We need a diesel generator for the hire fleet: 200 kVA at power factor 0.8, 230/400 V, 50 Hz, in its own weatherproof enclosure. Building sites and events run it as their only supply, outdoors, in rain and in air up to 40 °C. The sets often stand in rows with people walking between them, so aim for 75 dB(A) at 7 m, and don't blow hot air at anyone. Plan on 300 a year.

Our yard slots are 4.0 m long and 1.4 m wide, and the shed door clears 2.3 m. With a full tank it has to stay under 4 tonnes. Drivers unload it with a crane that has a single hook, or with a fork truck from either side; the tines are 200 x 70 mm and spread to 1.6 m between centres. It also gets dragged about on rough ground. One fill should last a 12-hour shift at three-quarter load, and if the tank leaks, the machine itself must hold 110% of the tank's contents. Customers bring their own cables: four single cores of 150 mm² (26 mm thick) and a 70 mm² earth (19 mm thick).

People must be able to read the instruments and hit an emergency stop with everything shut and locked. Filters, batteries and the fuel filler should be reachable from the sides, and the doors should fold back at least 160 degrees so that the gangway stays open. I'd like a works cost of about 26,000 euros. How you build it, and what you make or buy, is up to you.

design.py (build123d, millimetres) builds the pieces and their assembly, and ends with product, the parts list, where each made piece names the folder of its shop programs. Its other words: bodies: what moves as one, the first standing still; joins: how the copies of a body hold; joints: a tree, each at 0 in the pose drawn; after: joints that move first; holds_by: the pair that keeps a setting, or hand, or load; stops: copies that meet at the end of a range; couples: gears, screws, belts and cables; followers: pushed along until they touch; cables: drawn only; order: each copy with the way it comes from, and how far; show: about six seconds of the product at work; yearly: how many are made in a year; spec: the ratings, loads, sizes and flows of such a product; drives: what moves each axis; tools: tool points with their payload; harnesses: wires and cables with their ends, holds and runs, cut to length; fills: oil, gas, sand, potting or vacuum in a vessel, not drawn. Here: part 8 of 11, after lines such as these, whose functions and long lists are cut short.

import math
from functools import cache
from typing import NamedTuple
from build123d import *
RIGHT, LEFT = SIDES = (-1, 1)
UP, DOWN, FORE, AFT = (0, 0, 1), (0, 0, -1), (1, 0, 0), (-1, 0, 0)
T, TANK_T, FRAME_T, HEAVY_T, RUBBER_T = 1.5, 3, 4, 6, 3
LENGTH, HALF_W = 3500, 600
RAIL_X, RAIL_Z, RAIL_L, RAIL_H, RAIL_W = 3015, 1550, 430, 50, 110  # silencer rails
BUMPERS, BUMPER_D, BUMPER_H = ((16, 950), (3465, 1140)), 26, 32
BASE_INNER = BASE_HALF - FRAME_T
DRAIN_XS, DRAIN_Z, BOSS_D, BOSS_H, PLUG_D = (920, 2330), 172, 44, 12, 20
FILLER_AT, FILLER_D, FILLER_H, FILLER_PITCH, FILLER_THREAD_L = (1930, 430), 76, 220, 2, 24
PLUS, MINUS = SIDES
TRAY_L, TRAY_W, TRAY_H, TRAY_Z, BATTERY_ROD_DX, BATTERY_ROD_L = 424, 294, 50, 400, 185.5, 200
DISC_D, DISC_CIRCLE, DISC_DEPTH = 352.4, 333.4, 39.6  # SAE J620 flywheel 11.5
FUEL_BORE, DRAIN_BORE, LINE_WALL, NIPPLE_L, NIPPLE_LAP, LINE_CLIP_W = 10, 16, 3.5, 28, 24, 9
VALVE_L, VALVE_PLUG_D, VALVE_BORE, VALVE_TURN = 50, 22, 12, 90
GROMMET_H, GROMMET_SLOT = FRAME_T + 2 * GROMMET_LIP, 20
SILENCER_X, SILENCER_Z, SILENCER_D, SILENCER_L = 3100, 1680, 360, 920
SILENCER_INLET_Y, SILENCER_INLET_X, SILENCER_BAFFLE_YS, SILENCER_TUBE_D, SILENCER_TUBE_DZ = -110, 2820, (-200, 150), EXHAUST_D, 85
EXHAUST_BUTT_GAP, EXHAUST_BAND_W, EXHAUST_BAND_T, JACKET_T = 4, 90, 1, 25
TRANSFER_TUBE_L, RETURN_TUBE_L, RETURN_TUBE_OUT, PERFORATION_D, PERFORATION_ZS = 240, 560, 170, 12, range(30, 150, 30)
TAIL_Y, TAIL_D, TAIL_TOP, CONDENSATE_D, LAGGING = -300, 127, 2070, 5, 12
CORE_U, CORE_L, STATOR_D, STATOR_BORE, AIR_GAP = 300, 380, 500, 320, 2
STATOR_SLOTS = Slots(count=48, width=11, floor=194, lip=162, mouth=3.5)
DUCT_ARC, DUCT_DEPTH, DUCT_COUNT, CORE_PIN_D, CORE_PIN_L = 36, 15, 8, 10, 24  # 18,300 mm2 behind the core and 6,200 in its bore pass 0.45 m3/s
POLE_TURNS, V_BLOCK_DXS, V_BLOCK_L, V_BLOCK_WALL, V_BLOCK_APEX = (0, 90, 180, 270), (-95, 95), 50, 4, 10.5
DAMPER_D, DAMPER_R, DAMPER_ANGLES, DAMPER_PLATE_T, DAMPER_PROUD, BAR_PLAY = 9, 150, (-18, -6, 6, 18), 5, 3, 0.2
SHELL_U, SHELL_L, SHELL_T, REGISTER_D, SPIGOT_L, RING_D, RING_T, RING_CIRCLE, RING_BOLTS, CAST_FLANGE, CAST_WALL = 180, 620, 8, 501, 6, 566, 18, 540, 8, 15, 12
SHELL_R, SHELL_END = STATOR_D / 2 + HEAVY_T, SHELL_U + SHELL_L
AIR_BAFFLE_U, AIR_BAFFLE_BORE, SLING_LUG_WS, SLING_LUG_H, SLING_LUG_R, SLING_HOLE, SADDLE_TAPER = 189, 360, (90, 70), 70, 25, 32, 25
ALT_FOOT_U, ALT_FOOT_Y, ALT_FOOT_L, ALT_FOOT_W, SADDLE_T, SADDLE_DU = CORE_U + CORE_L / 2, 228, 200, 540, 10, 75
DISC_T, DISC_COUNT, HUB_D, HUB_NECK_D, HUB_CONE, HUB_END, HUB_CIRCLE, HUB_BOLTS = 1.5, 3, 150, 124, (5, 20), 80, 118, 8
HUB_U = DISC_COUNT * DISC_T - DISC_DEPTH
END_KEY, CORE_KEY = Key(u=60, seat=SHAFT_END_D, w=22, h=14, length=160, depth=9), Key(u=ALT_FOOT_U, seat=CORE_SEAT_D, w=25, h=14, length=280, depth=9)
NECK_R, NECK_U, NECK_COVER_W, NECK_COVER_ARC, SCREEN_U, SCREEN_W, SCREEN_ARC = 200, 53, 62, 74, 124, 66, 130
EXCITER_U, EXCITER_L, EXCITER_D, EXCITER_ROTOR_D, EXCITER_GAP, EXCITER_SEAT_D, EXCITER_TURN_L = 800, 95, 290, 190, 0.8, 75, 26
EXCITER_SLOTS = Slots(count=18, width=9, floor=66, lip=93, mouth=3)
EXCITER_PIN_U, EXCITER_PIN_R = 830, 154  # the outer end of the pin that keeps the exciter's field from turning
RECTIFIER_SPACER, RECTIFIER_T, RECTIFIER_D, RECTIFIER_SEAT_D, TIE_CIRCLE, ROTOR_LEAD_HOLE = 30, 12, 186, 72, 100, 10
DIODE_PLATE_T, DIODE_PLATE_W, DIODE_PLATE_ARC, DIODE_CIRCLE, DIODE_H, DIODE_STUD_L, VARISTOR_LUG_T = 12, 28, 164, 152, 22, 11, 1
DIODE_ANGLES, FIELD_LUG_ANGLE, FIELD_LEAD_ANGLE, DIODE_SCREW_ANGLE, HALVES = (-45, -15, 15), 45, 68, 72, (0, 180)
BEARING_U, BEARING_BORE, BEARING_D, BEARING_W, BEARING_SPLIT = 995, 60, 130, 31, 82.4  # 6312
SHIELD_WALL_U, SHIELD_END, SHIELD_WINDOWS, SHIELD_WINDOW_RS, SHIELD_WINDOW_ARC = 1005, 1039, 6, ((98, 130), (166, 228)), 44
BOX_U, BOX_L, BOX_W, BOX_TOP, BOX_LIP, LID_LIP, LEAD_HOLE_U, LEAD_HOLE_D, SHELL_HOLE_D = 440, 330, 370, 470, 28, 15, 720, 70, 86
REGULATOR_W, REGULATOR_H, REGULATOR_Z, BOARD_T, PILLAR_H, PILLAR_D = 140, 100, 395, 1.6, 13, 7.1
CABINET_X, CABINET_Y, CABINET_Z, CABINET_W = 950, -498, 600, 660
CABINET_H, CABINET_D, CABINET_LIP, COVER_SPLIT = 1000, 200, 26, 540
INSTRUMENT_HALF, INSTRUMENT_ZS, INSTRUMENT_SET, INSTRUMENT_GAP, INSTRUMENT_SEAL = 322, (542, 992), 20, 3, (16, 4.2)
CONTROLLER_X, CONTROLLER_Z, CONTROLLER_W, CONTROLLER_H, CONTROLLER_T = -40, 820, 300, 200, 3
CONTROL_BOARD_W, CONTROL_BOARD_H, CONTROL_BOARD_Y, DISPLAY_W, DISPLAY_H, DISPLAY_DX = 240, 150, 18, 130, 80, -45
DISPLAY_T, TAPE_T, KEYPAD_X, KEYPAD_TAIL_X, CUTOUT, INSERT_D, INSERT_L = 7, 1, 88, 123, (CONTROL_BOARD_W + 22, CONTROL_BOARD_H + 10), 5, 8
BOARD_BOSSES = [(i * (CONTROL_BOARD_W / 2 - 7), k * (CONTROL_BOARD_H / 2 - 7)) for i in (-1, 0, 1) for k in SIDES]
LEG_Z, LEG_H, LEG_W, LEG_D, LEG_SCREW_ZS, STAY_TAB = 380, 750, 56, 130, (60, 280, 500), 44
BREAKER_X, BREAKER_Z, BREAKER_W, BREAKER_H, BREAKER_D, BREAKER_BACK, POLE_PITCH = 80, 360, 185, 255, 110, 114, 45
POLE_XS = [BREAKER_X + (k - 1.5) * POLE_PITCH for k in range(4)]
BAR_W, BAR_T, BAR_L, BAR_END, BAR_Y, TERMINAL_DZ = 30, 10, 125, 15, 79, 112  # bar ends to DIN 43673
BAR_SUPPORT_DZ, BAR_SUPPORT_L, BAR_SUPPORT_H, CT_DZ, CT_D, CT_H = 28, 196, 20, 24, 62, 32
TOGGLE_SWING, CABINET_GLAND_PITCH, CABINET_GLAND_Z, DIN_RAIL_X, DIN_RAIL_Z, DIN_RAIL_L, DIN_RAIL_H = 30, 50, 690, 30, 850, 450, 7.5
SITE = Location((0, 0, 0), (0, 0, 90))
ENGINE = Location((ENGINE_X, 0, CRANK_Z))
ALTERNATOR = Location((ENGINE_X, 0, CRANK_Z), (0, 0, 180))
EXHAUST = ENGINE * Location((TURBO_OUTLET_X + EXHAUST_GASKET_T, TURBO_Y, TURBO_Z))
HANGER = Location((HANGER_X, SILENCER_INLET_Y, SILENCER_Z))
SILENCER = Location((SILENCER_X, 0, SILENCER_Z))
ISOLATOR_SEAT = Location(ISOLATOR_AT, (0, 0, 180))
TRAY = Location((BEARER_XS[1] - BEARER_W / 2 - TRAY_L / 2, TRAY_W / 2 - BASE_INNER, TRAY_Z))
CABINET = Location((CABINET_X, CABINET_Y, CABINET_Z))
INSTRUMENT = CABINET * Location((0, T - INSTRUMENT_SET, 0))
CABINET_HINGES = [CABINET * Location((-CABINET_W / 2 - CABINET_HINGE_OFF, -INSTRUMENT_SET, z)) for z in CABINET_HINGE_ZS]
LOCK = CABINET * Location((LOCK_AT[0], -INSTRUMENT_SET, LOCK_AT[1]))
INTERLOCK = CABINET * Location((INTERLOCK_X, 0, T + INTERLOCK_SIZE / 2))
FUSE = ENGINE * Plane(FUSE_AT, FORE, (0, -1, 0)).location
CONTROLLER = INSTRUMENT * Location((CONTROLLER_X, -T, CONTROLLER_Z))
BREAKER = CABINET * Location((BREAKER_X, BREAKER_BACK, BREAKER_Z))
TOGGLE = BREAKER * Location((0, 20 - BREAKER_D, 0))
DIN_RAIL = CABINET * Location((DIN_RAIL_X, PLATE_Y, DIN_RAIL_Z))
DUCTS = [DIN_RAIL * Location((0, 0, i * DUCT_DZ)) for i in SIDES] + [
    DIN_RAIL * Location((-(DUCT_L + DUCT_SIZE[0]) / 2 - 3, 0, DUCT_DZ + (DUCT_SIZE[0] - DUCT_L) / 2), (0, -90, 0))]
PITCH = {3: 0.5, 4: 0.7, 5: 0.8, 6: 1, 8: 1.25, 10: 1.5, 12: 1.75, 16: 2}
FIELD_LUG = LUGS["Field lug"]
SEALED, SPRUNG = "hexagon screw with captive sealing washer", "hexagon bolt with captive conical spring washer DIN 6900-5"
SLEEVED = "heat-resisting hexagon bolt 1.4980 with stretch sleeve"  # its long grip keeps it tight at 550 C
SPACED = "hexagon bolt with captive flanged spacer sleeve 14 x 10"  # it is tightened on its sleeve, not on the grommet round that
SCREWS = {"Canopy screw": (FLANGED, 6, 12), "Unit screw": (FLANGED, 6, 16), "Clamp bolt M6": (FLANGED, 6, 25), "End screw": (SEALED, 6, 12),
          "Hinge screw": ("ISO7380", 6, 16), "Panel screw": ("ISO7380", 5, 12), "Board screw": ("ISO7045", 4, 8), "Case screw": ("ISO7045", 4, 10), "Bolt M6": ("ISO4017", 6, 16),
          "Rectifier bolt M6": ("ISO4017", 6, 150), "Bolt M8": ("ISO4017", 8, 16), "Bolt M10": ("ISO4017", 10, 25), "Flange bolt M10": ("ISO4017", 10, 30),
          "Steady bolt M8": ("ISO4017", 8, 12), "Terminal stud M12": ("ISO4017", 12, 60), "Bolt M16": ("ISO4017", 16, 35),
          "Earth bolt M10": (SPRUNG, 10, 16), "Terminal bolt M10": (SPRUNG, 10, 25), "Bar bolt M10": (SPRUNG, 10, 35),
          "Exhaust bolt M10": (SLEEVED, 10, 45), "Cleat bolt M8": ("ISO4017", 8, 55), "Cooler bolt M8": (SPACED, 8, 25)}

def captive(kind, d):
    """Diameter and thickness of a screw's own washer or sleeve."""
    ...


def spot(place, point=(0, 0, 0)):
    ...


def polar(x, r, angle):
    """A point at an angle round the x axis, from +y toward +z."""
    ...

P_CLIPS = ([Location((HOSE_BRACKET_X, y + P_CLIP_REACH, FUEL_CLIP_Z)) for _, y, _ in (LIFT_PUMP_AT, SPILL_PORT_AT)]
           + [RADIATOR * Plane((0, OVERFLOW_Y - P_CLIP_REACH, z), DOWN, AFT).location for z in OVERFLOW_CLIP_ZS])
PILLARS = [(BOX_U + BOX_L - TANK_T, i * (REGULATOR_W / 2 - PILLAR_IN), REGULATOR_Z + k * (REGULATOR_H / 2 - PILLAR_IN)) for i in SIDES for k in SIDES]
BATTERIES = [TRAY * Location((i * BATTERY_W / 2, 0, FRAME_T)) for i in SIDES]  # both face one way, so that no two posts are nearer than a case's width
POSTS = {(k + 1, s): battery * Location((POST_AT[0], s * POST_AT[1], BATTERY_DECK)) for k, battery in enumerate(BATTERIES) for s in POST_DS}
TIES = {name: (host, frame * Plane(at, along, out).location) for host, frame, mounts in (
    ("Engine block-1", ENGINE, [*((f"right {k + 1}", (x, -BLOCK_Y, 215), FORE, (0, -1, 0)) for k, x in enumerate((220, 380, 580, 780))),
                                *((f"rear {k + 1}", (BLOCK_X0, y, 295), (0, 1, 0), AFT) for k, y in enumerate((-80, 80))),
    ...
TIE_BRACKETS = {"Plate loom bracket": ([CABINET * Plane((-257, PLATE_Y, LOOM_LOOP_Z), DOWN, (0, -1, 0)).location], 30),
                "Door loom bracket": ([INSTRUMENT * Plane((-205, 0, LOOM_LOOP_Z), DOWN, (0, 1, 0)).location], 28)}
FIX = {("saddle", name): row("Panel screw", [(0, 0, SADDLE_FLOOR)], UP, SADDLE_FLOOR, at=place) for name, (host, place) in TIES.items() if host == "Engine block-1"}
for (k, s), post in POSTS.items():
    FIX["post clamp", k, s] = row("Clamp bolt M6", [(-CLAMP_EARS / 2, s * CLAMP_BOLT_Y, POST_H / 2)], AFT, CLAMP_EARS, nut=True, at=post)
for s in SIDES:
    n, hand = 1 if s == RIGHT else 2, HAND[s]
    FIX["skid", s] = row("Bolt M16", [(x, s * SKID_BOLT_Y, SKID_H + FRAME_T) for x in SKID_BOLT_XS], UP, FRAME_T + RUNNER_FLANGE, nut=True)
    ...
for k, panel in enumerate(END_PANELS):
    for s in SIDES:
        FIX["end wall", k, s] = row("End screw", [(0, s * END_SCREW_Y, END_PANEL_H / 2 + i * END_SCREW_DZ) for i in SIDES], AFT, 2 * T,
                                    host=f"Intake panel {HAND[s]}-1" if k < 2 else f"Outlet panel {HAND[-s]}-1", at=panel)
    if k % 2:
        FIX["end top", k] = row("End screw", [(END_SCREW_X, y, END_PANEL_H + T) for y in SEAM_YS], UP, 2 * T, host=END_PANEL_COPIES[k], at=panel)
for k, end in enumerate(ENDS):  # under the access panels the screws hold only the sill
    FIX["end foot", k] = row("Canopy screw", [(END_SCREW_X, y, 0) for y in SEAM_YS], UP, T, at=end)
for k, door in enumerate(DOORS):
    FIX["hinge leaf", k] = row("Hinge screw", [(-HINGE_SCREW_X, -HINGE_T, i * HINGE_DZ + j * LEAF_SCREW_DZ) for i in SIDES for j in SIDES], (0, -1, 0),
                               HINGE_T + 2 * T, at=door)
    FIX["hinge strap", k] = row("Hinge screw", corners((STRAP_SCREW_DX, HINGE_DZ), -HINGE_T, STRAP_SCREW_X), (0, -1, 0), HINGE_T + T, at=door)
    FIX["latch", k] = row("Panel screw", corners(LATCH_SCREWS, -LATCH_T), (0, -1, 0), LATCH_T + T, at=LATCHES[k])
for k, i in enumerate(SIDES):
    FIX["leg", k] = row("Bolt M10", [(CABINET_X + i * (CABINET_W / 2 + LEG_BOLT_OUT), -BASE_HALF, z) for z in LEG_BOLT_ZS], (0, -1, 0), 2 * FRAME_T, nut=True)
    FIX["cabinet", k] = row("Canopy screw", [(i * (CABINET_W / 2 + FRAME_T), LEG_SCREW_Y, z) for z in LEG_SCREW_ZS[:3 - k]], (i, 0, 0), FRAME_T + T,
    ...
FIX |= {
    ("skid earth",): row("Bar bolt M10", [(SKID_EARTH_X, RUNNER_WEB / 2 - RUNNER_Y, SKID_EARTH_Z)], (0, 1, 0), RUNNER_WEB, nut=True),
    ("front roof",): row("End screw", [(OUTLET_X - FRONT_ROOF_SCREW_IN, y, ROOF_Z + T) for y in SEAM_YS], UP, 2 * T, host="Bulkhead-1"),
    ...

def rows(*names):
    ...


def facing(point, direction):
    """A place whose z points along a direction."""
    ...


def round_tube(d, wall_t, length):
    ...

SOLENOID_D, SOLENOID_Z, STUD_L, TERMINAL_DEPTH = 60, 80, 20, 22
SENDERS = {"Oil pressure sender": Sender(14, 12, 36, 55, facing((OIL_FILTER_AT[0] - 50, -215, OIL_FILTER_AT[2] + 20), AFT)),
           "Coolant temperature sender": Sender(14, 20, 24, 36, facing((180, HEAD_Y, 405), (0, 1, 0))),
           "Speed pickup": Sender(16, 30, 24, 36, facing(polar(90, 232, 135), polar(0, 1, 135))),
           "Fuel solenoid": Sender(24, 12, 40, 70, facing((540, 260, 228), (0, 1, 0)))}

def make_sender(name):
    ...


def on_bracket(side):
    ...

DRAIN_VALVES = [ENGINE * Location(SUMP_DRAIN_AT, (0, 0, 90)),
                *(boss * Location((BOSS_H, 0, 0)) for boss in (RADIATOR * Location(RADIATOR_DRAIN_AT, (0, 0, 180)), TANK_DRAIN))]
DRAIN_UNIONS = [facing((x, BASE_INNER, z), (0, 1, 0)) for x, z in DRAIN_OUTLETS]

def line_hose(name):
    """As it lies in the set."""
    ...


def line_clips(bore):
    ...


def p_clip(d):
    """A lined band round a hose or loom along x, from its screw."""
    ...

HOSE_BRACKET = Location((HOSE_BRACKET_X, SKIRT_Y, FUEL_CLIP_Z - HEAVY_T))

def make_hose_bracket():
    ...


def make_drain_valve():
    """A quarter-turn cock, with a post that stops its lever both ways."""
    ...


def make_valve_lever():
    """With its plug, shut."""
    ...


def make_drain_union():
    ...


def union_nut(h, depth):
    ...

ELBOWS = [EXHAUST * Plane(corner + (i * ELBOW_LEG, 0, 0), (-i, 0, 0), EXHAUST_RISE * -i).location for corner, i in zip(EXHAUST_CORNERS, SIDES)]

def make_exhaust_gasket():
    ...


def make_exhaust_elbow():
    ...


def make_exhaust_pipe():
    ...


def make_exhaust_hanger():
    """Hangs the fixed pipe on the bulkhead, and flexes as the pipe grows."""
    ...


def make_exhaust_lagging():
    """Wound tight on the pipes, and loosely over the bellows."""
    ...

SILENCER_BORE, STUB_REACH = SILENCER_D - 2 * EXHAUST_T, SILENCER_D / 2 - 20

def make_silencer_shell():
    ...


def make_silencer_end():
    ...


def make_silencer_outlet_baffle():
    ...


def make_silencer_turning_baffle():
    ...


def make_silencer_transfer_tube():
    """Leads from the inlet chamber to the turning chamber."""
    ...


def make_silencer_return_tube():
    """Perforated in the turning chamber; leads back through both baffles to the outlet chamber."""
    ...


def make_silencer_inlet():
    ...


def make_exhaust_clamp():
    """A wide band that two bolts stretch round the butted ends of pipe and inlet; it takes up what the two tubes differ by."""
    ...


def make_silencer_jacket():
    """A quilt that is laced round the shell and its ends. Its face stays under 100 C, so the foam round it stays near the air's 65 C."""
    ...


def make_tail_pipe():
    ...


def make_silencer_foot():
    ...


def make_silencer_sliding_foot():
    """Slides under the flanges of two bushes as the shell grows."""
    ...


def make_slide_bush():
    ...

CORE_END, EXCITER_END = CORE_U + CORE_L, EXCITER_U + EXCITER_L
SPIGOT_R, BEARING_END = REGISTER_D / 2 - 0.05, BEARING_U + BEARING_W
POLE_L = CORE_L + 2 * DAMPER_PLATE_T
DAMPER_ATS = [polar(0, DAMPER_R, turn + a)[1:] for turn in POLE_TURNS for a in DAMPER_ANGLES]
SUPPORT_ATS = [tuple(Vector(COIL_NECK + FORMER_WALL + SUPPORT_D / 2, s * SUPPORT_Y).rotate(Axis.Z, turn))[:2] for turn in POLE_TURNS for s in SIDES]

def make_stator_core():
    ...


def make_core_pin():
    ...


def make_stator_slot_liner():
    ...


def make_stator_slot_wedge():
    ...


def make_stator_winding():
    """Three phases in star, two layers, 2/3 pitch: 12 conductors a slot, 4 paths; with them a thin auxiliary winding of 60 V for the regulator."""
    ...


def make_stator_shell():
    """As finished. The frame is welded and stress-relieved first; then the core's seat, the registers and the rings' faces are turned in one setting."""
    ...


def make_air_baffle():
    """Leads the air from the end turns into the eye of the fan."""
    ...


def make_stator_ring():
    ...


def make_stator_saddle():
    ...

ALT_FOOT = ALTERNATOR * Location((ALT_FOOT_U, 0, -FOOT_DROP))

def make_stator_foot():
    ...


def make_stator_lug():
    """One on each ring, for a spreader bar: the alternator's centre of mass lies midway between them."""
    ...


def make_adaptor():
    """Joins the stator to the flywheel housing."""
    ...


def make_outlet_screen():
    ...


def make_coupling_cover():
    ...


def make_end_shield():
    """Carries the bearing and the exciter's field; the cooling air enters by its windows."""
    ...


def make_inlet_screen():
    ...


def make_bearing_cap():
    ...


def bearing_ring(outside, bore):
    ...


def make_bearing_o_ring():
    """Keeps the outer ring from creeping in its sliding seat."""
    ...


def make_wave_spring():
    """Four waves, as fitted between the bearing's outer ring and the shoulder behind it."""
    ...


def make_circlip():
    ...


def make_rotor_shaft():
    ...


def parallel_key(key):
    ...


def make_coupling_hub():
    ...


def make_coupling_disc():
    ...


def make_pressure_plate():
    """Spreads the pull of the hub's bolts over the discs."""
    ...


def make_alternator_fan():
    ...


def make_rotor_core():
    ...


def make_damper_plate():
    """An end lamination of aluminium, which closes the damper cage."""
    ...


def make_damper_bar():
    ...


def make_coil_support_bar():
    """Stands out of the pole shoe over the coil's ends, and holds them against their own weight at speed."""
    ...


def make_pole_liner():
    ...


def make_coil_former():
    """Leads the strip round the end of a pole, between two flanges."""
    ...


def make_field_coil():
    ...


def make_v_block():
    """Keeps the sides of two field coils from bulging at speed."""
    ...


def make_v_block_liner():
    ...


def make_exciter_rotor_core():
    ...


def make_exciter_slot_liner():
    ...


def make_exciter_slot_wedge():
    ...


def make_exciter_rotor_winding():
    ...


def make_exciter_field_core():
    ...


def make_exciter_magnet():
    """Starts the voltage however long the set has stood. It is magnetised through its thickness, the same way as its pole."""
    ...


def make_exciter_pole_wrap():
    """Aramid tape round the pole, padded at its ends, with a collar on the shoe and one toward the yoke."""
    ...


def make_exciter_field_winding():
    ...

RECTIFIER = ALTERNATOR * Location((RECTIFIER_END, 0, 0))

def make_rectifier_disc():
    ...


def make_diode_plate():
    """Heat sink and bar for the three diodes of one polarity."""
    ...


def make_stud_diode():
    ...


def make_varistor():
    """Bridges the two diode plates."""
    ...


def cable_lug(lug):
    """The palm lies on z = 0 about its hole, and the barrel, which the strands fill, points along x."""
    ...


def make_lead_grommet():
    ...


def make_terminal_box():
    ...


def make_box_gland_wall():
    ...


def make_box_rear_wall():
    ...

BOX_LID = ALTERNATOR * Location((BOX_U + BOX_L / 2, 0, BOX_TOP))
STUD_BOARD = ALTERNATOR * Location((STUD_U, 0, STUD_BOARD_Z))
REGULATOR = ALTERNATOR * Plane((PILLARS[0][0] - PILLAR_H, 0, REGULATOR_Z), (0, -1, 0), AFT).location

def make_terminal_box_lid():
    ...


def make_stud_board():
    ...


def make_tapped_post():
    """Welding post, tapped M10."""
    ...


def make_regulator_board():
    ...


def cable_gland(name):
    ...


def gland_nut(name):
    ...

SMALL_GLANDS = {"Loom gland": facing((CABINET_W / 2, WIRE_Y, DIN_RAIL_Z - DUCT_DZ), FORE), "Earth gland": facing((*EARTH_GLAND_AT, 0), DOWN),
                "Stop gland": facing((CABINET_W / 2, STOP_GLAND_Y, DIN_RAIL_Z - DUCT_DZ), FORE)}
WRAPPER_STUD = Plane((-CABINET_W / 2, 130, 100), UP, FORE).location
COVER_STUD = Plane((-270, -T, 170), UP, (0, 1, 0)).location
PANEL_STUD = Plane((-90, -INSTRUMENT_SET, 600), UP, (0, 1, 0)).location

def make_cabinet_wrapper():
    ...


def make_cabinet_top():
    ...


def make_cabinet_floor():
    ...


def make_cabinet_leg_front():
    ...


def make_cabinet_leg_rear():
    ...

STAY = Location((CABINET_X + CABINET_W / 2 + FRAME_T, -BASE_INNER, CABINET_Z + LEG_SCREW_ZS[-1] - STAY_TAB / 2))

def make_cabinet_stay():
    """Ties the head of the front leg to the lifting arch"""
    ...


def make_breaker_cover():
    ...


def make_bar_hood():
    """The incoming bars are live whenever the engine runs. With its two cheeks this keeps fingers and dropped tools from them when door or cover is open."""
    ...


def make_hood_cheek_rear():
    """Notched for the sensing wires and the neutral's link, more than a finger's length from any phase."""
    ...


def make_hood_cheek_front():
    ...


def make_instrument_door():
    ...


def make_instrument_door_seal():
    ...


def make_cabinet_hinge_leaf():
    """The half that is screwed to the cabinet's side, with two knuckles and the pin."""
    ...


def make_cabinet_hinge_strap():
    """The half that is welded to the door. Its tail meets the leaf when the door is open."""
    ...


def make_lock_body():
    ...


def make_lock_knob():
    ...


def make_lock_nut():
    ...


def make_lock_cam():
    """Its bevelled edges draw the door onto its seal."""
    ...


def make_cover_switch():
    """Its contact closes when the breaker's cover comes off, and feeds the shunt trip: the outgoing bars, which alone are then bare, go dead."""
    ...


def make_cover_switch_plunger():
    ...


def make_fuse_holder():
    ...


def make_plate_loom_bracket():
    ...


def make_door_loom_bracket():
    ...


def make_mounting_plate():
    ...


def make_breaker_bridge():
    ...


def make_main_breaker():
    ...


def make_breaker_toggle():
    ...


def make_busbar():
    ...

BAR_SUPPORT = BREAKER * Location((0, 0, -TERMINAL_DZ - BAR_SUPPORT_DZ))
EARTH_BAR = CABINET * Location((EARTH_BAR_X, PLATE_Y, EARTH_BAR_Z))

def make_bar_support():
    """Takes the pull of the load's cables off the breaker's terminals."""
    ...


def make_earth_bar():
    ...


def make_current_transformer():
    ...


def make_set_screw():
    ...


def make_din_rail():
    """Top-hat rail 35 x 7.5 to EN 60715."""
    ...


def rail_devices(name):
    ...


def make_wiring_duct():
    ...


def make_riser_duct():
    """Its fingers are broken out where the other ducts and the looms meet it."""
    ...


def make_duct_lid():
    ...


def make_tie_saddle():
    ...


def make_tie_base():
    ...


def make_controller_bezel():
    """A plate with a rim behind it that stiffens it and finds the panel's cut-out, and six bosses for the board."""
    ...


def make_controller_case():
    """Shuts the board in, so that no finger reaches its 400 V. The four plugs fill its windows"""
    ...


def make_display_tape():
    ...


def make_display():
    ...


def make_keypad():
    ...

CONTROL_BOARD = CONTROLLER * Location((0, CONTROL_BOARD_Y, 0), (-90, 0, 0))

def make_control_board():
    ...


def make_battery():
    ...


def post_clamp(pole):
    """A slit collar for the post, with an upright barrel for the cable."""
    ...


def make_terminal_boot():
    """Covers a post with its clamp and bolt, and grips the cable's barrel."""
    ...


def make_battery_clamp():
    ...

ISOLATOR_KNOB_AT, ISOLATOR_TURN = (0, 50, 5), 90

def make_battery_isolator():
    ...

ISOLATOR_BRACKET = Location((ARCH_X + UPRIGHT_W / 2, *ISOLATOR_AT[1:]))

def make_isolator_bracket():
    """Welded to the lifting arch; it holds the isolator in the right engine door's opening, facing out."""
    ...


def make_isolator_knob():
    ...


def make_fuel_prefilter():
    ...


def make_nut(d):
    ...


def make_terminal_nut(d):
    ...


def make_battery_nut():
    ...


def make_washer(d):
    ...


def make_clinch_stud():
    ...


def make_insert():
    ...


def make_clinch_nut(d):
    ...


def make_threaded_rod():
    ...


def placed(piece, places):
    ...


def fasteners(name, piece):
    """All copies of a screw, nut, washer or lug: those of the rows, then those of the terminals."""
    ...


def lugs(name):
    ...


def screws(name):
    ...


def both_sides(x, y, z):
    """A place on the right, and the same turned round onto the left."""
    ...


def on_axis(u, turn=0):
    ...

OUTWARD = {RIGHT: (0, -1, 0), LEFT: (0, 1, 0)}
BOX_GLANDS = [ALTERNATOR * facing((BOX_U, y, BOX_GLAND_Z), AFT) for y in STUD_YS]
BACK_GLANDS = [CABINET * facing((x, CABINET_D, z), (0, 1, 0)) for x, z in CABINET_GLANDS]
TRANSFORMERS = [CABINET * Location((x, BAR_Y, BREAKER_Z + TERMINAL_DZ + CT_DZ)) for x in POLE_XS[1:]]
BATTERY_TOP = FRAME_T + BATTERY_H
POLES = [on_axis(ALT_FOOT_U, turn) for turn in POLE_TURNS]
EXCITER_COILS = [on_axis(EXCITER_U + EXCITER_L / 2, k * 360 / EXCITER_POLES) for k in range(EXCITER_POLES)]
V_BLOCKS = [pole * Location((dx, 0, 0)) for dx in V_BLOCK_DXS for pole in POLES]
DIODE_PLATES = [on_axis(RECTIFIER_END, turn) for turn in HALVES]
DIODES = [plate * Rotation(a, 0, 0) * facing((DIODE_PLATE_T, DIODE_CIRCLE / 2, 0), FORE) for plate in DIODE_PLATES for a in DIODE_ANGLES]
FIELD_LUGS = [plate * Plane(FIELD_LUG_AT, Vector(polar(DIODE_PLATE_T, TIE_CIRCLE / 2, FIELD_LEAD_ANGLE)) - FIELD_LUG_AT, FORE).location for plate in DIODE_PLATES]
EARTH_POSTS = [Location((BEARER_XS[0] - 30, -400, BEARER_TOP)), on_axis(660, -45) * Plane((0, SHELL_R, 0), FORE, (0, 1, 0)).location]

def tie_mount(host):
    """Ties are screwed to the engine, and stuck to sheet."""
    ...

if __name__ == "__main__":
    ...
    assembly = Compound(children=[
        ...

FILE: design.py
        *placed(make_exhaust_elbow(), ELBOWS),  # Exhaust elbow
        facing(ELBOWS[1].position, FORE) * make_exhaust_pipe(),  # Exhaust pipe-1
        EXHAUST * make_exhaust_gasket(),  # Exhaust gasket-1
        HANGER * make_exhaust_hanger(),  # Exhaust hanger-1
        EXHAUST * make_exhaust_lagging(),  # Exhaust lagging-1
        SILENCER * make_silencer_shell(),  # Silencer shell-1
        *placed(make_silencer_end(), both_sides(SILENCER_X, SILENCER_L / 2, SILENCER_Z)),  # Silencer end
        SILENCER * Location((0, SILENCER_BAFFLE_YS[0], 0)) * make_silencer_outlet_baffle(),  # Silencer outlet baffle-1
        SILENCER * Location((0, SILENCER_BAFFLE_YS[1], 0)) * make_silencer_turning_baffle(),  # Silencer turning baffle-1
        SILENCER * facing((0, SILENCER_BAFFLE_YS[1] - TRANSFER_TUBE_L / 2, SILENCER_TUBE_DZ), (0, 1, 0)) * make_silencer_transfer_tube(),  # Silencer transfer tube-1
        SILENCER * facing((0, SILENCER_BAFFLE_YS[1] + RETURN_TUBE_OUT, -SILENCER_TUBE_DZ), (0, -1, 0)) * make_silencer_return_tube(),  # Silencer return tube-1
        facing((SILENCER_INLET_X, SILENCER_INLET_Y, SILENCER_Z), FORE) * make_silencer_inlet(),  # Silencer inlet-1
        Location((SILENCER_INLET_X - EXHAUST_BUTT_GAP / 2, SILENCER_INLET_Y, SILENCER_Z)) * make_exhaust_clamp(),  # Exhaust clamp-1
        SILENCER * make_silencer_jacket(),  # Silencer jacket-1
        SILENCER * Location((0, TAIL_Y, STUB_REACH)) * make_tail_pipe(),  # Tail pipe-1
        Location((SILENCER_X, -SILENCER_L / 2, RAIL_Z)) * make_silencer_foot(),  # Silencer foot-1
        Location((SILENCER_X, SILENCER_L / 2, RAIL_Z), (0, 0, 180)) * make_silencer_sliding_foot(),  # Silencer sliding foot-1
        *placed(make_slide_bush(), FIX["silencer", LEFT].places("screw")),  # Slide bush

        on_axis(SHELL_U) * make_stator_shell(),  # Stator shell-1
        *placed(make_stator_ring(), [on_axis(SHELL_U), on_axis(SHELL_END) * Rotation(0, 0, 180)]),  # Stator ring
        *placed(make_stator_saddle(), [on_axis(ALT_FOOT_U + i * SADDLE_DU) for i in SIDES]),  # Stator saddle
        ALT_FOOT * make_stator_foot(),  # Stator foot-1
        *placed(make_stator_lug(), [on_axis(SHELL_U + RING_T / 2), on_axis(SHELL_END - RING_T / 2)]),  # Stator lug
        on_axis(AIR_BAFFLE_U) * make_air_baffle(),  # Air baffle-1
        on_axis(CORE_U) * make_stator_core(),  # Stator core-1
        *placed(make_core_pin(), [on_axis(ALT_FOOT_U, turn) * facing((0, SHELL_R - CORE_PIN_L, 0), (0, 1, 0)) for turn in HALVES]
                + [on_axis(EXCITER_PIN_U) * Location((0, 0, -EXCITER_PIN_R))]),  # Core pin
        *placed(make_stator_slot_liner(), [on_axis(CORE_U, turn) for turn in STATOR_SLOTS.turns()]),  # Stator slot liner
        *placed(make_stator_slot_wedge(), [on_axis(CORE_U, turn) for turn in STATOR_SLOTS.turns()]),  # Stator slot wedge
        on_axis(CORE_U) * make_stator_winding(),  # Stator winding-1
        ALTERNATOR * make_adaptor(),  # Adaptor-1
        *placed(make_outlet_screen(), [on_axis(SCREEN_U, turn) for turn in HALVES]),  # Outlet screen
        *placed(make_coupling_cover(), [on_axis(NECK_U, turn) for turn in HALVES]),  # Coupling cover
        ALTERNATOR * make_end_shield(),  # End shield-1
        on_axis(SHIELD_WALL_U) * make_inlet_screen(),  # Inlet screen-1
        on_axis(SHIELD_END) * make_bearing_cap(),  # Bearing cap-1
        ALTERNATOR * facing((BEARING_U, 0, 0), FORE) * bearing_ring(BEARING_SPLIT, BEARING_BORE),  # Bearing inner ring-1
        ALTERNATOR * facing((BEARING_U, 0, 0), FORE) * bearing_ring(BEARING_D, BEARING_SPLIT + 0.2),  # Bearing outer ring-1
        ALTERNATOR * facing((BEARING_U + BEARING_W / 2, 0, 0), FORE) * make_bearing_o_ring(),  # Bearing O ring-1
        ALTERNATOR * facing((BEARING_END, 0, 0), FORE) * make_wave_spring(),  # Wave washer-1
        ALTERNATOR * facing((BEARING_END, 0, 0), FORE) * make_circlip(),  # Circlip-1
        on_axis(EXCITER_U) * make_exciter_field_core(),  # Exciter field core-1
        EXCITER_COILS[0] * make_exciter_magnet(),  # Exciter magnet-1
        *placed(make_exciter_pole_wrap(), EXCITER_COILS),  # Exciter pole wrap
        *placed(make_exciter_field_winding(), EXCITER_COILS),  # Exciter field winding
        ALTERNATOR * make_rotor_shaft(),  # Rotor shaft-1
        ALTERNATOR * Location((END_KEY.u, 0, END_KEY.floor)) * parallel_key(END_KEY),  # Shaft key-1
        ALTERNATOR * Location((CORE_KEY.u, 0, CORE_KEY.floor)) * parallel_key(CORE_KEY),  # Core key-1
        ALTERNATOR * make_coupling_hub(),  # Coupling hub-1
        *placed(make_coupling_disc(), [on_axis(HUB_U - (k + 1) * DISC_T) for k in range(DISC_COUNT)]),  # Coupling disc
        on_axis(-DISC_DEPTH) * make_pressure_plate(),  # Pressure plate-1
        on_axis(HUB_END) * make_alternator_fan(),  # Alternator fan-1
        on_axis(CORE_U) * make_rotor_core(),  # Rotor core-1
        *placed(make_damper_plate(), [on_axis(CORE_U - DAMPER_PLATE_T), on_axis(CORE_END)]),  # Damper plate
        *placed(make_damper_bar(), [ALTERNATOR * Location((ALT_FOOT_U, *at)) for at in DAMPER_ATS]),  # Damper bar
        *placed(make_coil_support_bar(), [ALTERNATOR * Location((ALT_FOOT_U, *at)) for at in SUPPORT_ATS]),  # Coil support bar
        *placed(make_pole_liner(), [pole * Rotation(0, 0, turn) for turn in HALVES for pole in POLES]),  # Pole liner
        *placed(make_coil_former(), [pole * Rotation(0, 0, turn) * Location((POLE_L / 2, 0, 0)) for turn in HALVES for pole in POLES]),  # Coil former
        *placed(make_field_coil(), POLES),  # Field coil
        *placed(make_v_block_liner(), V_BLOCKS),  # V block liner
        *placed(make_v_block(), V_BLOCKS),  # V block
        on_axis(EXCITER_U) * make_exciter_rotor_core(),  # Exciter rotor core-1
        *placed(make_exciter_slot_liner(), [on_axis(EXCITER_U, turn) for turn in EXCITER_SLOTS.turns()]),  # Exciter slot liner
        *placed(make_exciter_slot_wedge(), [on_axis(EXCITER_U, turn) for turn in EXCITER_SLOTS.turns()]),  # Exciter slot wedge
        on_axis(EXCITER_U) * make_exciter_rotor_winding(),  # Exciter rotor winding-1
        *placed(round_tube(12, 2.8, RECTIFIER_SPACER), [ALTERNATOR * facing(polar(EXCITER_END, TIE_CIRCLE / 2, a), FORE) for a in POLE_TURNS]),  # Rectifier spacer
        RECTIFIER * make_rectifier_disc(),  # Rectifier disc-1
        *placed(make_diode_plate(), DIODE_PLATES),  # Diode plate
        *placed(make_stud_diode(), DIODES),  # Stud diode
        *placed(make_varistor(), [plate * Location((DIODE_PLATE_T, 0, polar(0, DIODE_CIRCLE / 2, DIODE_SCREW_ANGLE)[2])) for plate in DIODE_PLATES]),  # Varistor
        *placed(cable_lug(FIELD_LUG), FIELD_LUGS),  # Field lug
        ALTERNATOR * Location((LEAD_HOLE_U, 0, SHELL_R)) * make_lead_grommet(),  # Lead grommet-1
        on_axis(BOX_U) * make_terminal_box(),  # Terminal box-1
        on_axis(BOX_U) * make_box_gland_wall(),  # Box gland wall-1
        on_axis(BOX_U + BOX_L - TANK_T) * make_box_rear_wall(),  # Box rear wall-1
        BOX_LID * make_terminal_box_lid(),  # Terminal box lid-1
        STUD_BOARD * make_stud_board(),  # Stud board-1
        *placed(make_tapped_post(), [facing(p - r.out * r.grip, DOWN) for r in rows("stud board") for p in r.points]
                + [TRAY * Location((i * BATTERY_ROD_DX, 0, FRAME_T)) for i in SIDES] + EARTH_POSTS),  # Tapped post
        *placed(round_tube(PILLAR_D, PILLAR_D / 2 - 2, PILLAR_H + TANK_T), [ALTERNATOR * facing((u + TANK_T, y, z), AFT) for u, y, z in PILLARS]),  # Board pillar
        REGULATOR * make_regulator_board(),  # Regulator board-1
        *placed(cable_gland("Cable gland"), BOX_GLANDS + BACK_GLANDS),  # Cable gland
        *placed(gland_nut("Cable gland"), [gland * facing((0, 0, -t), DOWN) for glands, t in ((BOX_GLANDS, TANK_T), (BACK_GLANDS, T)) for gland in glands]),  # Gland nut
        CABINET * SMALL_GLANDS["Loom gland"] * cable_gland("Loom gland"),  # Loom gland-1
        CABINET * SMALL_GLANDS["Earth gland"] * cable_gland("Earth gland"),  # Earth gland-1
        CABINET * SMALL_GLANDS["Stop gland"] * cable_gland("Stop gland"),  # Stop gland-1
        *placed(gland_nut("Loom gland"), [CABINET * SMALL_GLANDS[name] * facing((0, 0, -T), DOWN) for name in ("Loom gland", "Earth gland")]),  # Gland nut M25
        CABINET * SMALL_GLANDS["Stop gland"] * facing((0, 0, -T), DOWN) * gland_nut("Stop gland"),  # Gland nut M16-1

        CABINET * make_cabinet_wrapper(),  # Cabinet wrapper-1
        CABINET * Location((0, 0, CABINET_H)) * make_cabinet_top(),  # Cabinet top-1
        CABINET * make_cabinet_floor(),  # Cabinet floor-1
        Location((CABINET_X - CABINET_W / 2, -BASE_INNER, LEG_Z)) * make_cabinet_leg_rear(),  # Cabinet leg rear-1
        Location((CABINET_X + CABINET_W / 2, -BASE_INNER, LEG_Z)) * make_cabinet_leg_front(),  # Cabinet leg front-1
        STAY * make_cabinet_stay(),  # Cabinet stay-1
        CABINET * make_breaker_cover(),  # Breaker cover-1
        INSTRUMENT * make_instrument_door(),  # Instrument door-1
        CABINET * make_instrument_door_seal(),  # Instrument door seal-1
        *placed(make_cabinet_hinge_leaf(), CABINET_HINGES),  # Cabinet hinge leaf
        *placed(make_cabinet_hinge_strap(), CABINET_HINGES),  # Cabinet hinge strap
        LOCK * make_lock_body(),  # Lock body-1
        LOCK * make_lock_knob(),  # Lock knob-1
        LOCK * make_lock_nut(),  # Lock nut-1
        LOCK * Location((0, INSTRUMENT_SET + T, 0)) * make_lock_cam(),  # Lock cam-1
        INTERLOCK * make_cover_switch(),  # Cover switch-1
        INTERLOCK * make_cover_switch_plunger(),  # Cover switch plunger-1
        FUSE * make_fuse_holder(),  # Fuse holder-1
        *placed(make_plate_loom_bracket(), TIE_BRACKETS["Plate loom bracket"][0]),  # Plate loom bracket
        *placed(make_door_loom_bracket(), TIE_BRACKETS["Door loom bracket"][0]),  # Door loom bracket
        CABINET * make_bar_hood(),  # Bar hood-1
        CABINET * make_hood_cheek_rear(),  # Hood cheek rear-1
        CABINET * make_hood_cheek_front(),  # Hood cheek front-1
        CABINET * make_mounting_plate(),  # Mounting plate-1
        BREAKER * make_breaker_bridge(),  # Breaker bridge-1
        BREAKER * make_main_breaker(),  # Main breaker-1
        TOGGLE * Rotation(TOGGLE_SWING / 2, 0, 0) * make_breaker_toggle(),  # Breaker toggle-1
        *placed(make_busbar(), [CABINET * Location((x, BAR_Y, BREAKER_Z + i * TERMINAL_DZ), (0, 90 - 90 * i, 0)) for i in SIDES for x in POLE_XS]),  # Busbar
        *placed(make_current_transformer(), TRANSFORMERS),  # Current transformer
        *placed(make_set_screw(), [place * facing((0, -30, CT_H / 2), OUTWARD[RIGHT]) for place in TRANSFORMERS]),  # Set screw
        EARTH_BAR * make_earth_bar(),  # Earth bar-1
        DIN_RAIL * make_din_rail(),  # DIN rail-1
        *rail_devices("Sensing breaker"),  # Sensing breaker
        *rail_devices("Miniature breaker"),  # Miniature breaker
        *rail_devices("Crank breaker"),  # Crank breaker
        *rail_devices("Control relay"),  # Control relay
        *rail_devices("Terminal strip"),  # Terminal strip
        *placed(make_wiring_duct(), DUCTS[:2]),  # Wiring duct
        DUCTS[2] * make_riser_duct(),  # Riser duct-1
        *placed(make_duct_lid(), DUCTS),  # Duct lid
        BAR_SUPPORT * make_bar_support(),  # Bar support-1
        *placed(make_clinch_stud(), [CABINET * place for place in (WRAPPER_STUD, PANEL_STUD, COVER_STUD)]),  # Earth stud
        CONTROLLER * make_controller_bezel(),  # Controller bezel-1
        CONTROLLER * make_controller_case(),  # Controller case-1
        *placed(make_insert(), [CONTROLLER * facing((x, CONTROL_BOARD_Y, z), OUTWARD[LEFT]) for x, z in BOARD_BOSSES]),  # Bezel insert
        CONTROLLER * Location((DISPLAY_DX, 0, 0)) * make_display_tape(),  # Display tape-1

        CONTROLLER * Location((DISPLAY_DX, TAPE_T, 0)) * make_display(),  # Display-1
        CONTROLLER * Location((KEYPAD_X, -CONTROLLER_T, 0)) * make_keypad(),  # Keypad-1
        CONTROL_BOARD * make_control_board(),  # Control board-1
        *placed(make_battery(), BATTERIES),  # Battery
        *placed(post_clamp(PLUS), [POSTS[k, PLUS] for k in (1, 2)]),  # Plus post clamp
        *placed(post_clamp(MINUS), [POSTS[k, MINUS] for k in (1, 2)]),  # Minus post clamp
        *placed(make_terminal_boot(), POSTS.values()),  # Terminal boot
        TRAY * Location((0, 0, BATTERY_TOP)) * make_battery_clamp(),  # Battery clamp-1
        *placed(make_threaded_rod(), [TRAY * Location((i * BATTERY_ROD_DX, 0, BATTERY_ROD_L + 10)) for i in SIDES]),  # Battery rod
        *placed(make_battery_nut(), [TRAY * Location((i * BATTERY_ROD_DX, 0, BATTERY_TOP + TANK_T)) for i in SIDES]),  # Battery nut
        ISOLATOR_BRACKET * make_isolator_bracket(),  # Isolator bracket-1
        ISOLATOR_SEAT * make_battery_isolator(),  # Battery isolator-1
        ISOLATOR_SEAT * Location(ISOLATOR_KNOB_AT) * make_isolator_knob(),  # Isolator knob-1
        on_bracket(LEFT) * make_fuel_prefilter(),  # Fuel prefilter-1
        line_hose("Suction hose"),  # Suction hose-1
        line_hose("Feed hose"),  # Feed hose-1
        line_hose("Return hose"),  # Return hose-1
        line_hose("Oil drain hose"),  # Oil drain hose-1
        line_hose("Coolant drain hose"),  # Coolant drain hose-1
        line_hose("Tank drain hose"),  # Tank drain hose-1
        line_hose("Overflow hose"),  # Overflow hose-1
        *line_clips(FUEL_BORE),  # Small hose clamp
        *line_clips(DRAIN_BORE),  # Drain hose clamp
        HOSE_BRACKET * make_hose_bracket(),  # Hose bracket-1
        *placed(p_clip(FUEL_BORE + 2 * LINE_WALL), P_CLIPS),  # Hose P clip
        *placed(make_drain_valve(), DRAIN_VALVES),  # Drain valve
        *placed(make_valve_lever(), [valve * Location((VALVE_L / 2, 0, 0)) for valve in DRAIN_VALVES]),  # Drain valve lever
        *placed(make_drain_union(), DRAIN_UNIONS),  # Drain union
        *placed(union_nut(6, 6), [union * Location((0, 0, FRAME_T)) for union in DRAIN_UNIONS]),  # Union lock nut
        *placed(union_nut(16, 12), [union * Location((0, 0, 14)) for union in DRAIN_UNIONS]),  # Union cap
        ENGINE * SENDERS["Oil pressure sender"].seat * make_sender("Oil pressure sender"),  # Oil pressure sender-1
        ENGINE * SENDERS["Coolant temperature sender"].seat * make_sender("Coolant temperature sender"),  # Coolant temperature sender-1
        ENGINE * SENDERS["Speed pickup"].seat * make_sender("Speed pickup"),  # Speed pickup-1
        ENGINE * SENDERS["Fuel solenoid"].seat * make_sender("Fuel solenoid"),  # Fuel solenoid-1
        *lugs("Stator lead lug"),  # Stator lead lug
        *lugs("Power lug M12"),  # Power lug M12
        *lugs("Power lug M10"),  # Power lug M10
        *lugs("Battery lug"),  # Battery lug
        *lugs("Charge lug M6"),  # Charge lug M6
        *lugs("Charge lug M10"),  # Charge lug M10
        *lugs("Ring terminal M6"),  # Ring terminal M6
        *lugs("Ring terminal M10"),  # Ring terminal M10
        *lugs("Sensing terminal M10"),  # Sensing terminal M10
        *lugs("Sensing terminal M12"),  # Sensing terminal M12
        *placed(make_tie_saddle(), [place for host, place in TIES.values() if tie_mount(host) == "Tie saddle"]),  # Tie saddle
        *placed(make_tie_base(), [place for host, place in TIES.values() if tie_mount(host) == "Tie base"]),  # Tie base

        *screws("Canopy screw"),  # Canopy screw
        *screws("Hinge screw"),  # Hinge screw
        *screws("Panel screw"),  # Panel screw
        *screws("Board screw"),  # Board screw
        *screws("Rectifier bolt M6"),  # Rectifier bolt M6
        *screws("Bolt M8"),  # Bolt M8
        *screws("Bolt M10"),  # Bolt M10
        *screws("Flange bolt M10"),  # Flange bolt M10
        *screws("Unit screw"),  # Unit screw
        *screws("End screw"),  # End screw
        *screws("Case screw"),  # Case screw
        *screws("Cooler bolt M8"),  # Cooler bolt M8
        *screws("Bolt M6"),  # Bolt M6
        *screws("Terminal bolt M10"),  # Terminal bolt M10
        *screws("Terminal stud M12"),  # Terminal stud M12
        *screws("Bolt M16"),  # Bolt M16
        *screws("Clamp bolt M6"),  # Clamp bolt M6
        *screws("Steady bolt M8"),  # Steady bolt M8
        *screws("Earth bolt M10"),  # Earth bolt M10
        *screws("Bar bolt M10"),  # Bar bolt M10
        *screws("Exhaust bolt M10"),  # Exhaust bolt M10
        *screws("Cleat bolt M8"),  # Cleat bolt M8
        *fasteners("Terminal nut M6", make_terminal_nut(6)),  # Terminal nut M6
        *fasteners("Terminal nut M10", make_terminal_nut(10)),  # Terminal nut M10
        *fasteners("Terminal nut M12", make_terminal_nut(12)),  # Terminal nut M12
        *fasteners("Washer M6", make_washer(6)),  # Washer M6
        *fasteners("Washer M10", make_washer(10)),  # Washer M10
        *fasteners("Washer M12", make_washer(12)),  # Washer M12
        *fasteners("Nut M6", make_nut(6)),  # Nut M6
        *fasteners("Nut M10", make_nut(10)),  # Nut M10
        *fasteners("Nut M12", make_nut(12)),  # Nut M12
        *fasteners("Nut M16", make_nut(16)),  # Nut M16
        *fasteners("Clinch nut M5", make_clinch_nut(5)),  # Clinch nut M5
        *fasteners("Clinch nut M6", make_clinch_nut(6)),  # Clinch nut M6
        *placed(make_clinch_nut(6), [facing((x, s * (HALF_W - T), z), OUTWARD[-s]) for s in SIDES for x, z in BUMPERS]),  # Bumper nut
    ])
    assembly.location = SITE


# Pieces

SKIN, STEEL, STRONG, SHEET, STAINLESS = "galvanised steel DX51D", "mild steel S235", "structural steel S355", "steel DC01", "stainless steel 304"
LAMINATION = "electrical steel M400-50A"
TEAL, BLACK, BLUE, GREY, GALVANISED = "#3aaec4 paint", "#1c1c1c paint", "#2f6fc4 paint", "#4a4e52 paint", "zinc steel"
DIESEL = "diesel engine, 6 cylinders, 6.8 litres, turbocharged, 185 kW prime and 204 kW standby at 1500 rpm, SAE 3 housing, 11.5 flywheel, 24 V"
HINGE, LATCH = "die-cast canopy hinge 112 x 126, 180 degrees", "locking paddle latch 150 x 115 with spring slam bolt"
MUSHROOM, MCCB = "emergency stop button 22 mm, head 60, latching", "moulded-case circuit breaker, 4 poles, 400 A set to 290 A, 415 V, 36 kA, 24 V shunt trip"
COCK, ISOLATOR = "quarter-turn drain valve M20 x 1.5 with hose tail 16", "battery isolator switch 48 V 300 A"
CABINET_HINGE, CAM_LOCK = "steel cabinet hinge 60 with a stop at 100 degrees, one half to weld on", "quarter-turn cabinet lock M22 with keyed wing knob"
LIMIT_SWITCH = "plunger limit switch, 1 NC, 24 V 2 A, with leads"
DRAIN_NAMES = ("oil drain valve", "coolant drain valve", "tank drain valve")


def made(material, finish, *names):
    return {name: {"folder": name.lower().replace(" ", "_"), "material": material, "finish": finish} for name in names}


def bought(what, finish, material, grams, threads=()):
    return {"bought": what, "finish": finish, "material": material, "grams": grams} | ({"threads": list(threads)} if threads else {})


def thread(d, start, end, male=False, pitch=None):
    return {"male": male, "d": d, "pitch": pitch or PITCH[d], "from": list(start), "to": list(end)}


def z_thread(d, z0, z1, male=False, pitch=None):
    return thread(d, (0, 0, z0), (0, 0, z1), male, pitch)


def drain_thread(mouth, inward, male=False):
    return thread(PLUG_D, mouth, Vector(mouth) + Vector(inward) * (BOSS_H if male else BOSS_H + 4), male, 1.5)


def stud_thread(at, out, d=10):
    return thread(d, at, Vector(at) + Vector(out) * STUD_L, True)


def terminal_thread(at, inward):
    return thread(10, at, Vector(at) + Vector(inward) * TERMINAL_DEPTH)


def port_threads(senders):
    return [thread(s.thread, spot(s.seat), spot(s.seat, (0, 0, -s.reach - 2)), pitch=1.5) for s in senders]


def tapped_holes(place, some_rows):
    """The threads of a bought unit that these rows of screws go into."""
    return [thread(d, spot(place.inverse(), p - r.out * r.grip), spot(place.inverse(), p - r.out * (length + 2 * PITCH[d])))
            for r in some_rows for _, d, length in [SCREWS[r.screw]] for p in r.points]


def bought_screw(kind, d, length):
    """Screws come coated with thread lock; the bolts and studs of the heavy terminals are locked by their spring washers instead, the exhaust's by their stretch."""
    what = f"{kind} M{d}x{length}" + " with thread lock" * (kind not in (SPRUNG, SLEEVED) and d != 12)
    if kind.startswith("ISO"):
        return {"bought": what}
    covered = captive(kind, d)[1] + GROMMET_H * (kind == SPACED)
    return bought(what, GALVANISED, "steel", round(d ** 2 * (length + 3 * d) / 160 + 26 * (kind == SPACED), 1), [z_thread(d, -covered, -length, True)])


PIECES = {
    **made(STEEL, GALVANISED, "Skid runner right", "Skid runner left", "Skid nose", "Fork pocket", "Skid crossbar"),
    **made(STEEL, BLACK, "Base beam right", "Base beam left", "Spill tray", "Base gusset", "Alternator bearer", "Engine bearer", "Radiator bearer", "Battery tray",
           "Threaded boss", "Tapped post", "Tank tub", "Tank end", "Tank baffle", "Tank lid", "Filler neck", "Arch upright", "Silencer rail", "Cleaner bracket",
           "Battery clamp", "Hose bracket", "Cabinet leg rear", "Cabinet leg front", "Cabinet stay", "Nut bar"),
    **made(STRONG, BLACK, "Arch beam", "Lifting eye", "Fan guard"),
    **made(SKIN, BLACK, "Intake splitter right", "Intake splitter left"),
    **made(SKIN, TEAL, "Rear sill right", "Rear sill left", "Front sill right", "Front sill left", "End sill",
           "Intake panel right", "Intake panel left", "Intake baffle right", "Intake baffle left",
           "Centre post right", "Centre post left", "Post bracket", "Outlet panel right", "Outlet panel left", "Panel stiffener", "End panel", "Bulkhead",
           "Outlet floor", "Rear roof", "Centre roof", "Front roof", "Outlet grille", "Coolant hatch", "Control door", "Service door", "Access panel"),
    **made("foam", "black foam", "End lining", "Baffle lining", "Post lining", "Lower outlet lining", "Upper outlet lining", "Rear roof lining",
           "Centre roof lining", "Front roof lining", "Control door lining", "Service door lining", "Hatch gasket"),
    **made("rubber EPDM", "black rubber", "Eye gasket"),
    **made("rubber NBR", "black rubber", "Cable flap", "Tank hatch gasket"),
    **made("ASA", "black plastic", "Stop well", "Controller bezel"),
    **made("PC-ABS V0", "black plastic", "Controller case"),
    **made(SHEET, BLACK, "Fan shroud", "Upper belt guard", "Lower belt guard", "Outlet screen", "Inlet screen", "Plenum tray"),
    **made(STAINLESS, "stainless steel", "Heat guard", "Manifold shield", "Slide bush"),
    **made("aluminium 5052-H32", "aluminium", "Radiator top tank", "Radiator bottom tank", "Radiator tank end", "Cooler inlet tank", "Cooler outlet tank",
           "Cooler tank end"),
    **made("aluminium 6061-T6", "aluminium", "Coolant stub", "Charge air stub", "Charge pipe end", "Radiator drain boss", "Cooler lug", "Cable cleat", "Cleat cap"),
    **made(STEEL, BLACK, "Cooler channel right", "Cooler channel left", "Cooler foot", "Rain pipe", "Isolator bracket", "Rail tie", "Tank drain end", "Tank strip",
           "Tank hatch ring", "Tank hatch cover", "Exhaust hanger", "Silencer sliding foot"),
    **made(STEEL, TEAL, "Leaf nut plate", "Strap nut plate", "Latch frame", "Latch striker"),
    **made(SHEET, GREY, "Bar hood", "Hood cheek rear", "Hood cheek front"),
    **made("aluminium 6063-T6", "aluminium", "Charge air pipe", "V block"),
    **made(STEEL, BLACK, "Exhaust flange", "Exhaust pipe", "Silencer shell", "Silencer end", "Silencer outlet baffle", "Silencer turning baffle",
           "Silencer transfer tube", "Silencer return tube", "Silencer inlet", "Tail pipe", "Silencer foot"),
    **made(STEEL, GREY, "Stator shell", "Stator ring", "Stator saddle", "Stator foot", "Stator lug", "Air baffle", "Bearing cap",
           "Terminal box", "Box gland wall", "Box rear wall"),
    **made(SHEET, GREY, "Coupling cover", "Terminal box lid"),
    **made("cast iron", GREY, "Adaptor", "End shield"),
    **made(LAMINATION, "steel", "Stator core", "Rotor core", "Exciter rotor core", "Exciter field core"),
    **made("copper winding", "copper", "Stator winding", "Field coil", "Exciter rotor winding", "Exciter field winding"),
    **made("aramid paper", "#e8dcc0 plastic", "Stator slot liner", "Exciter slot liner", "Pole liner", "V block liner"),
    **made("pultruded GRP", "#c9b27a plastic", "Stator slot wedge", "Exciter slot wedge"),
    **made("PPS-GF40", "#4b3a2a plastic", "Coil former"),
    **made("aluminium 1350", "aluminium", "Damper plate", "Damper bar"),
    **made("steel C45", "steel", "Rotor shaft", "Coupling hub", "Coil support bar"),
    **made(STRONG, GALVANISED, "Pressure plate"),
    **made("spring steel", "blackened steel", "Coupling disc"),
    **made("aluminium A356", "aluminium", "Alternator fan"),
    **made("aluminium 5052-H32", "aluminium", "Diode plate"),
    **made("G10 laminate", "#8a9a5b plastic", "Rectifier disc"),
    **made("GPO-3 laminate", "#a23a2c plastic", "Stud board", "Bar support"),
    **made(STEEL, GALVANISED, "Breaker bridge"),
    **made("FR4", "green", "Regulator board", "Control board"),
    **made(SHEET, BLUE, "Cabinet wrapper", "Cabinet top", "Cabinet floor", "Breaker cover", "Instrument door", "Door loom bracket"),
    **made(SKIN, GALVANISED, "Mounting plate", "Plate loom bracket"),
    **made("copper ETP", "tin", "Busbar", "Earth bar"),
    "Drain plug": bought("screw plug M20 x 1.5 with seal, DIN 910", GALVANISED, "steel", 65, [z_thread(PLUG_D, 0, -BOSS_H, True, 1.5)]),
    "Filler cap": bought("fuel cap M76 x 2", GALVANISED, "steel", 180, [z_thread(FILLER_D, 0, -18, False, FILLER_PITCH)]),
    "Level sender": bought("fuel level sender with dial, 220 long, M20 x 1.5", "black plastic", "stainless steel", 300, [z_thread(PLUG_D, 0, -BOSS_H, True, 1.5)]),
    "Dip tube": bought("fuel standpipe 10 x 220, M20 x 1.5", "brass", "brass", 140, [z_thread(PLUG_D, 0, -BOSS_H, True, 1.5)]),
    "Tank breather": bought("tank breather on a riser, with dip pipe, M20 x 1.5", GALVANISED, "steel", 420, [z_thread(PLUG_D, 0, -BOSS_H, True, 1.5)]),
    "Window gasket": bought("glazing profile, EPDM, for 1.5 sheet and 4 glass", "black rubber", "rubber EPDM", 560),
    "Window pane": bought("toughened glass 626 x 310 x 4", "clear", "glass", 1900),
    "Door seal": bought("self-adhesive sponge seal 18 x 11, semi-closed cell, 3 kPa at 25%", "black rubber", "foam", 300),
    "Radiator seal": bought("self-adhesive sponge strip 38 x 40, drawn squeezed", "black foam", "foam", 400),
    "Hinge leaf": bought(HINGE, BLACK, "zinc", 330),
    "Hinge strap": bought(HINGE, BLACK, "zinc", 320),
    "Latch body": bought(LATCH, BLACK, "steel", 380),
    "Latch paddle": bought(LATCH, "#303234 paint", "steel", 190),
    "Latch bolt": bought(LATCH, GALVANISED, "zinc", 110),
    "Instrument door seal": bought("self-adhesive sponge strip 16 x 4", "black foam", "foam", 15),
    "Cabinet hinge leaf": bought(CABINET_HINGE, BLUE, STEEL, 90),
    "Cabinet hinge strap": bought(CABINET_HINGE, BLUE, STEEL, 35),
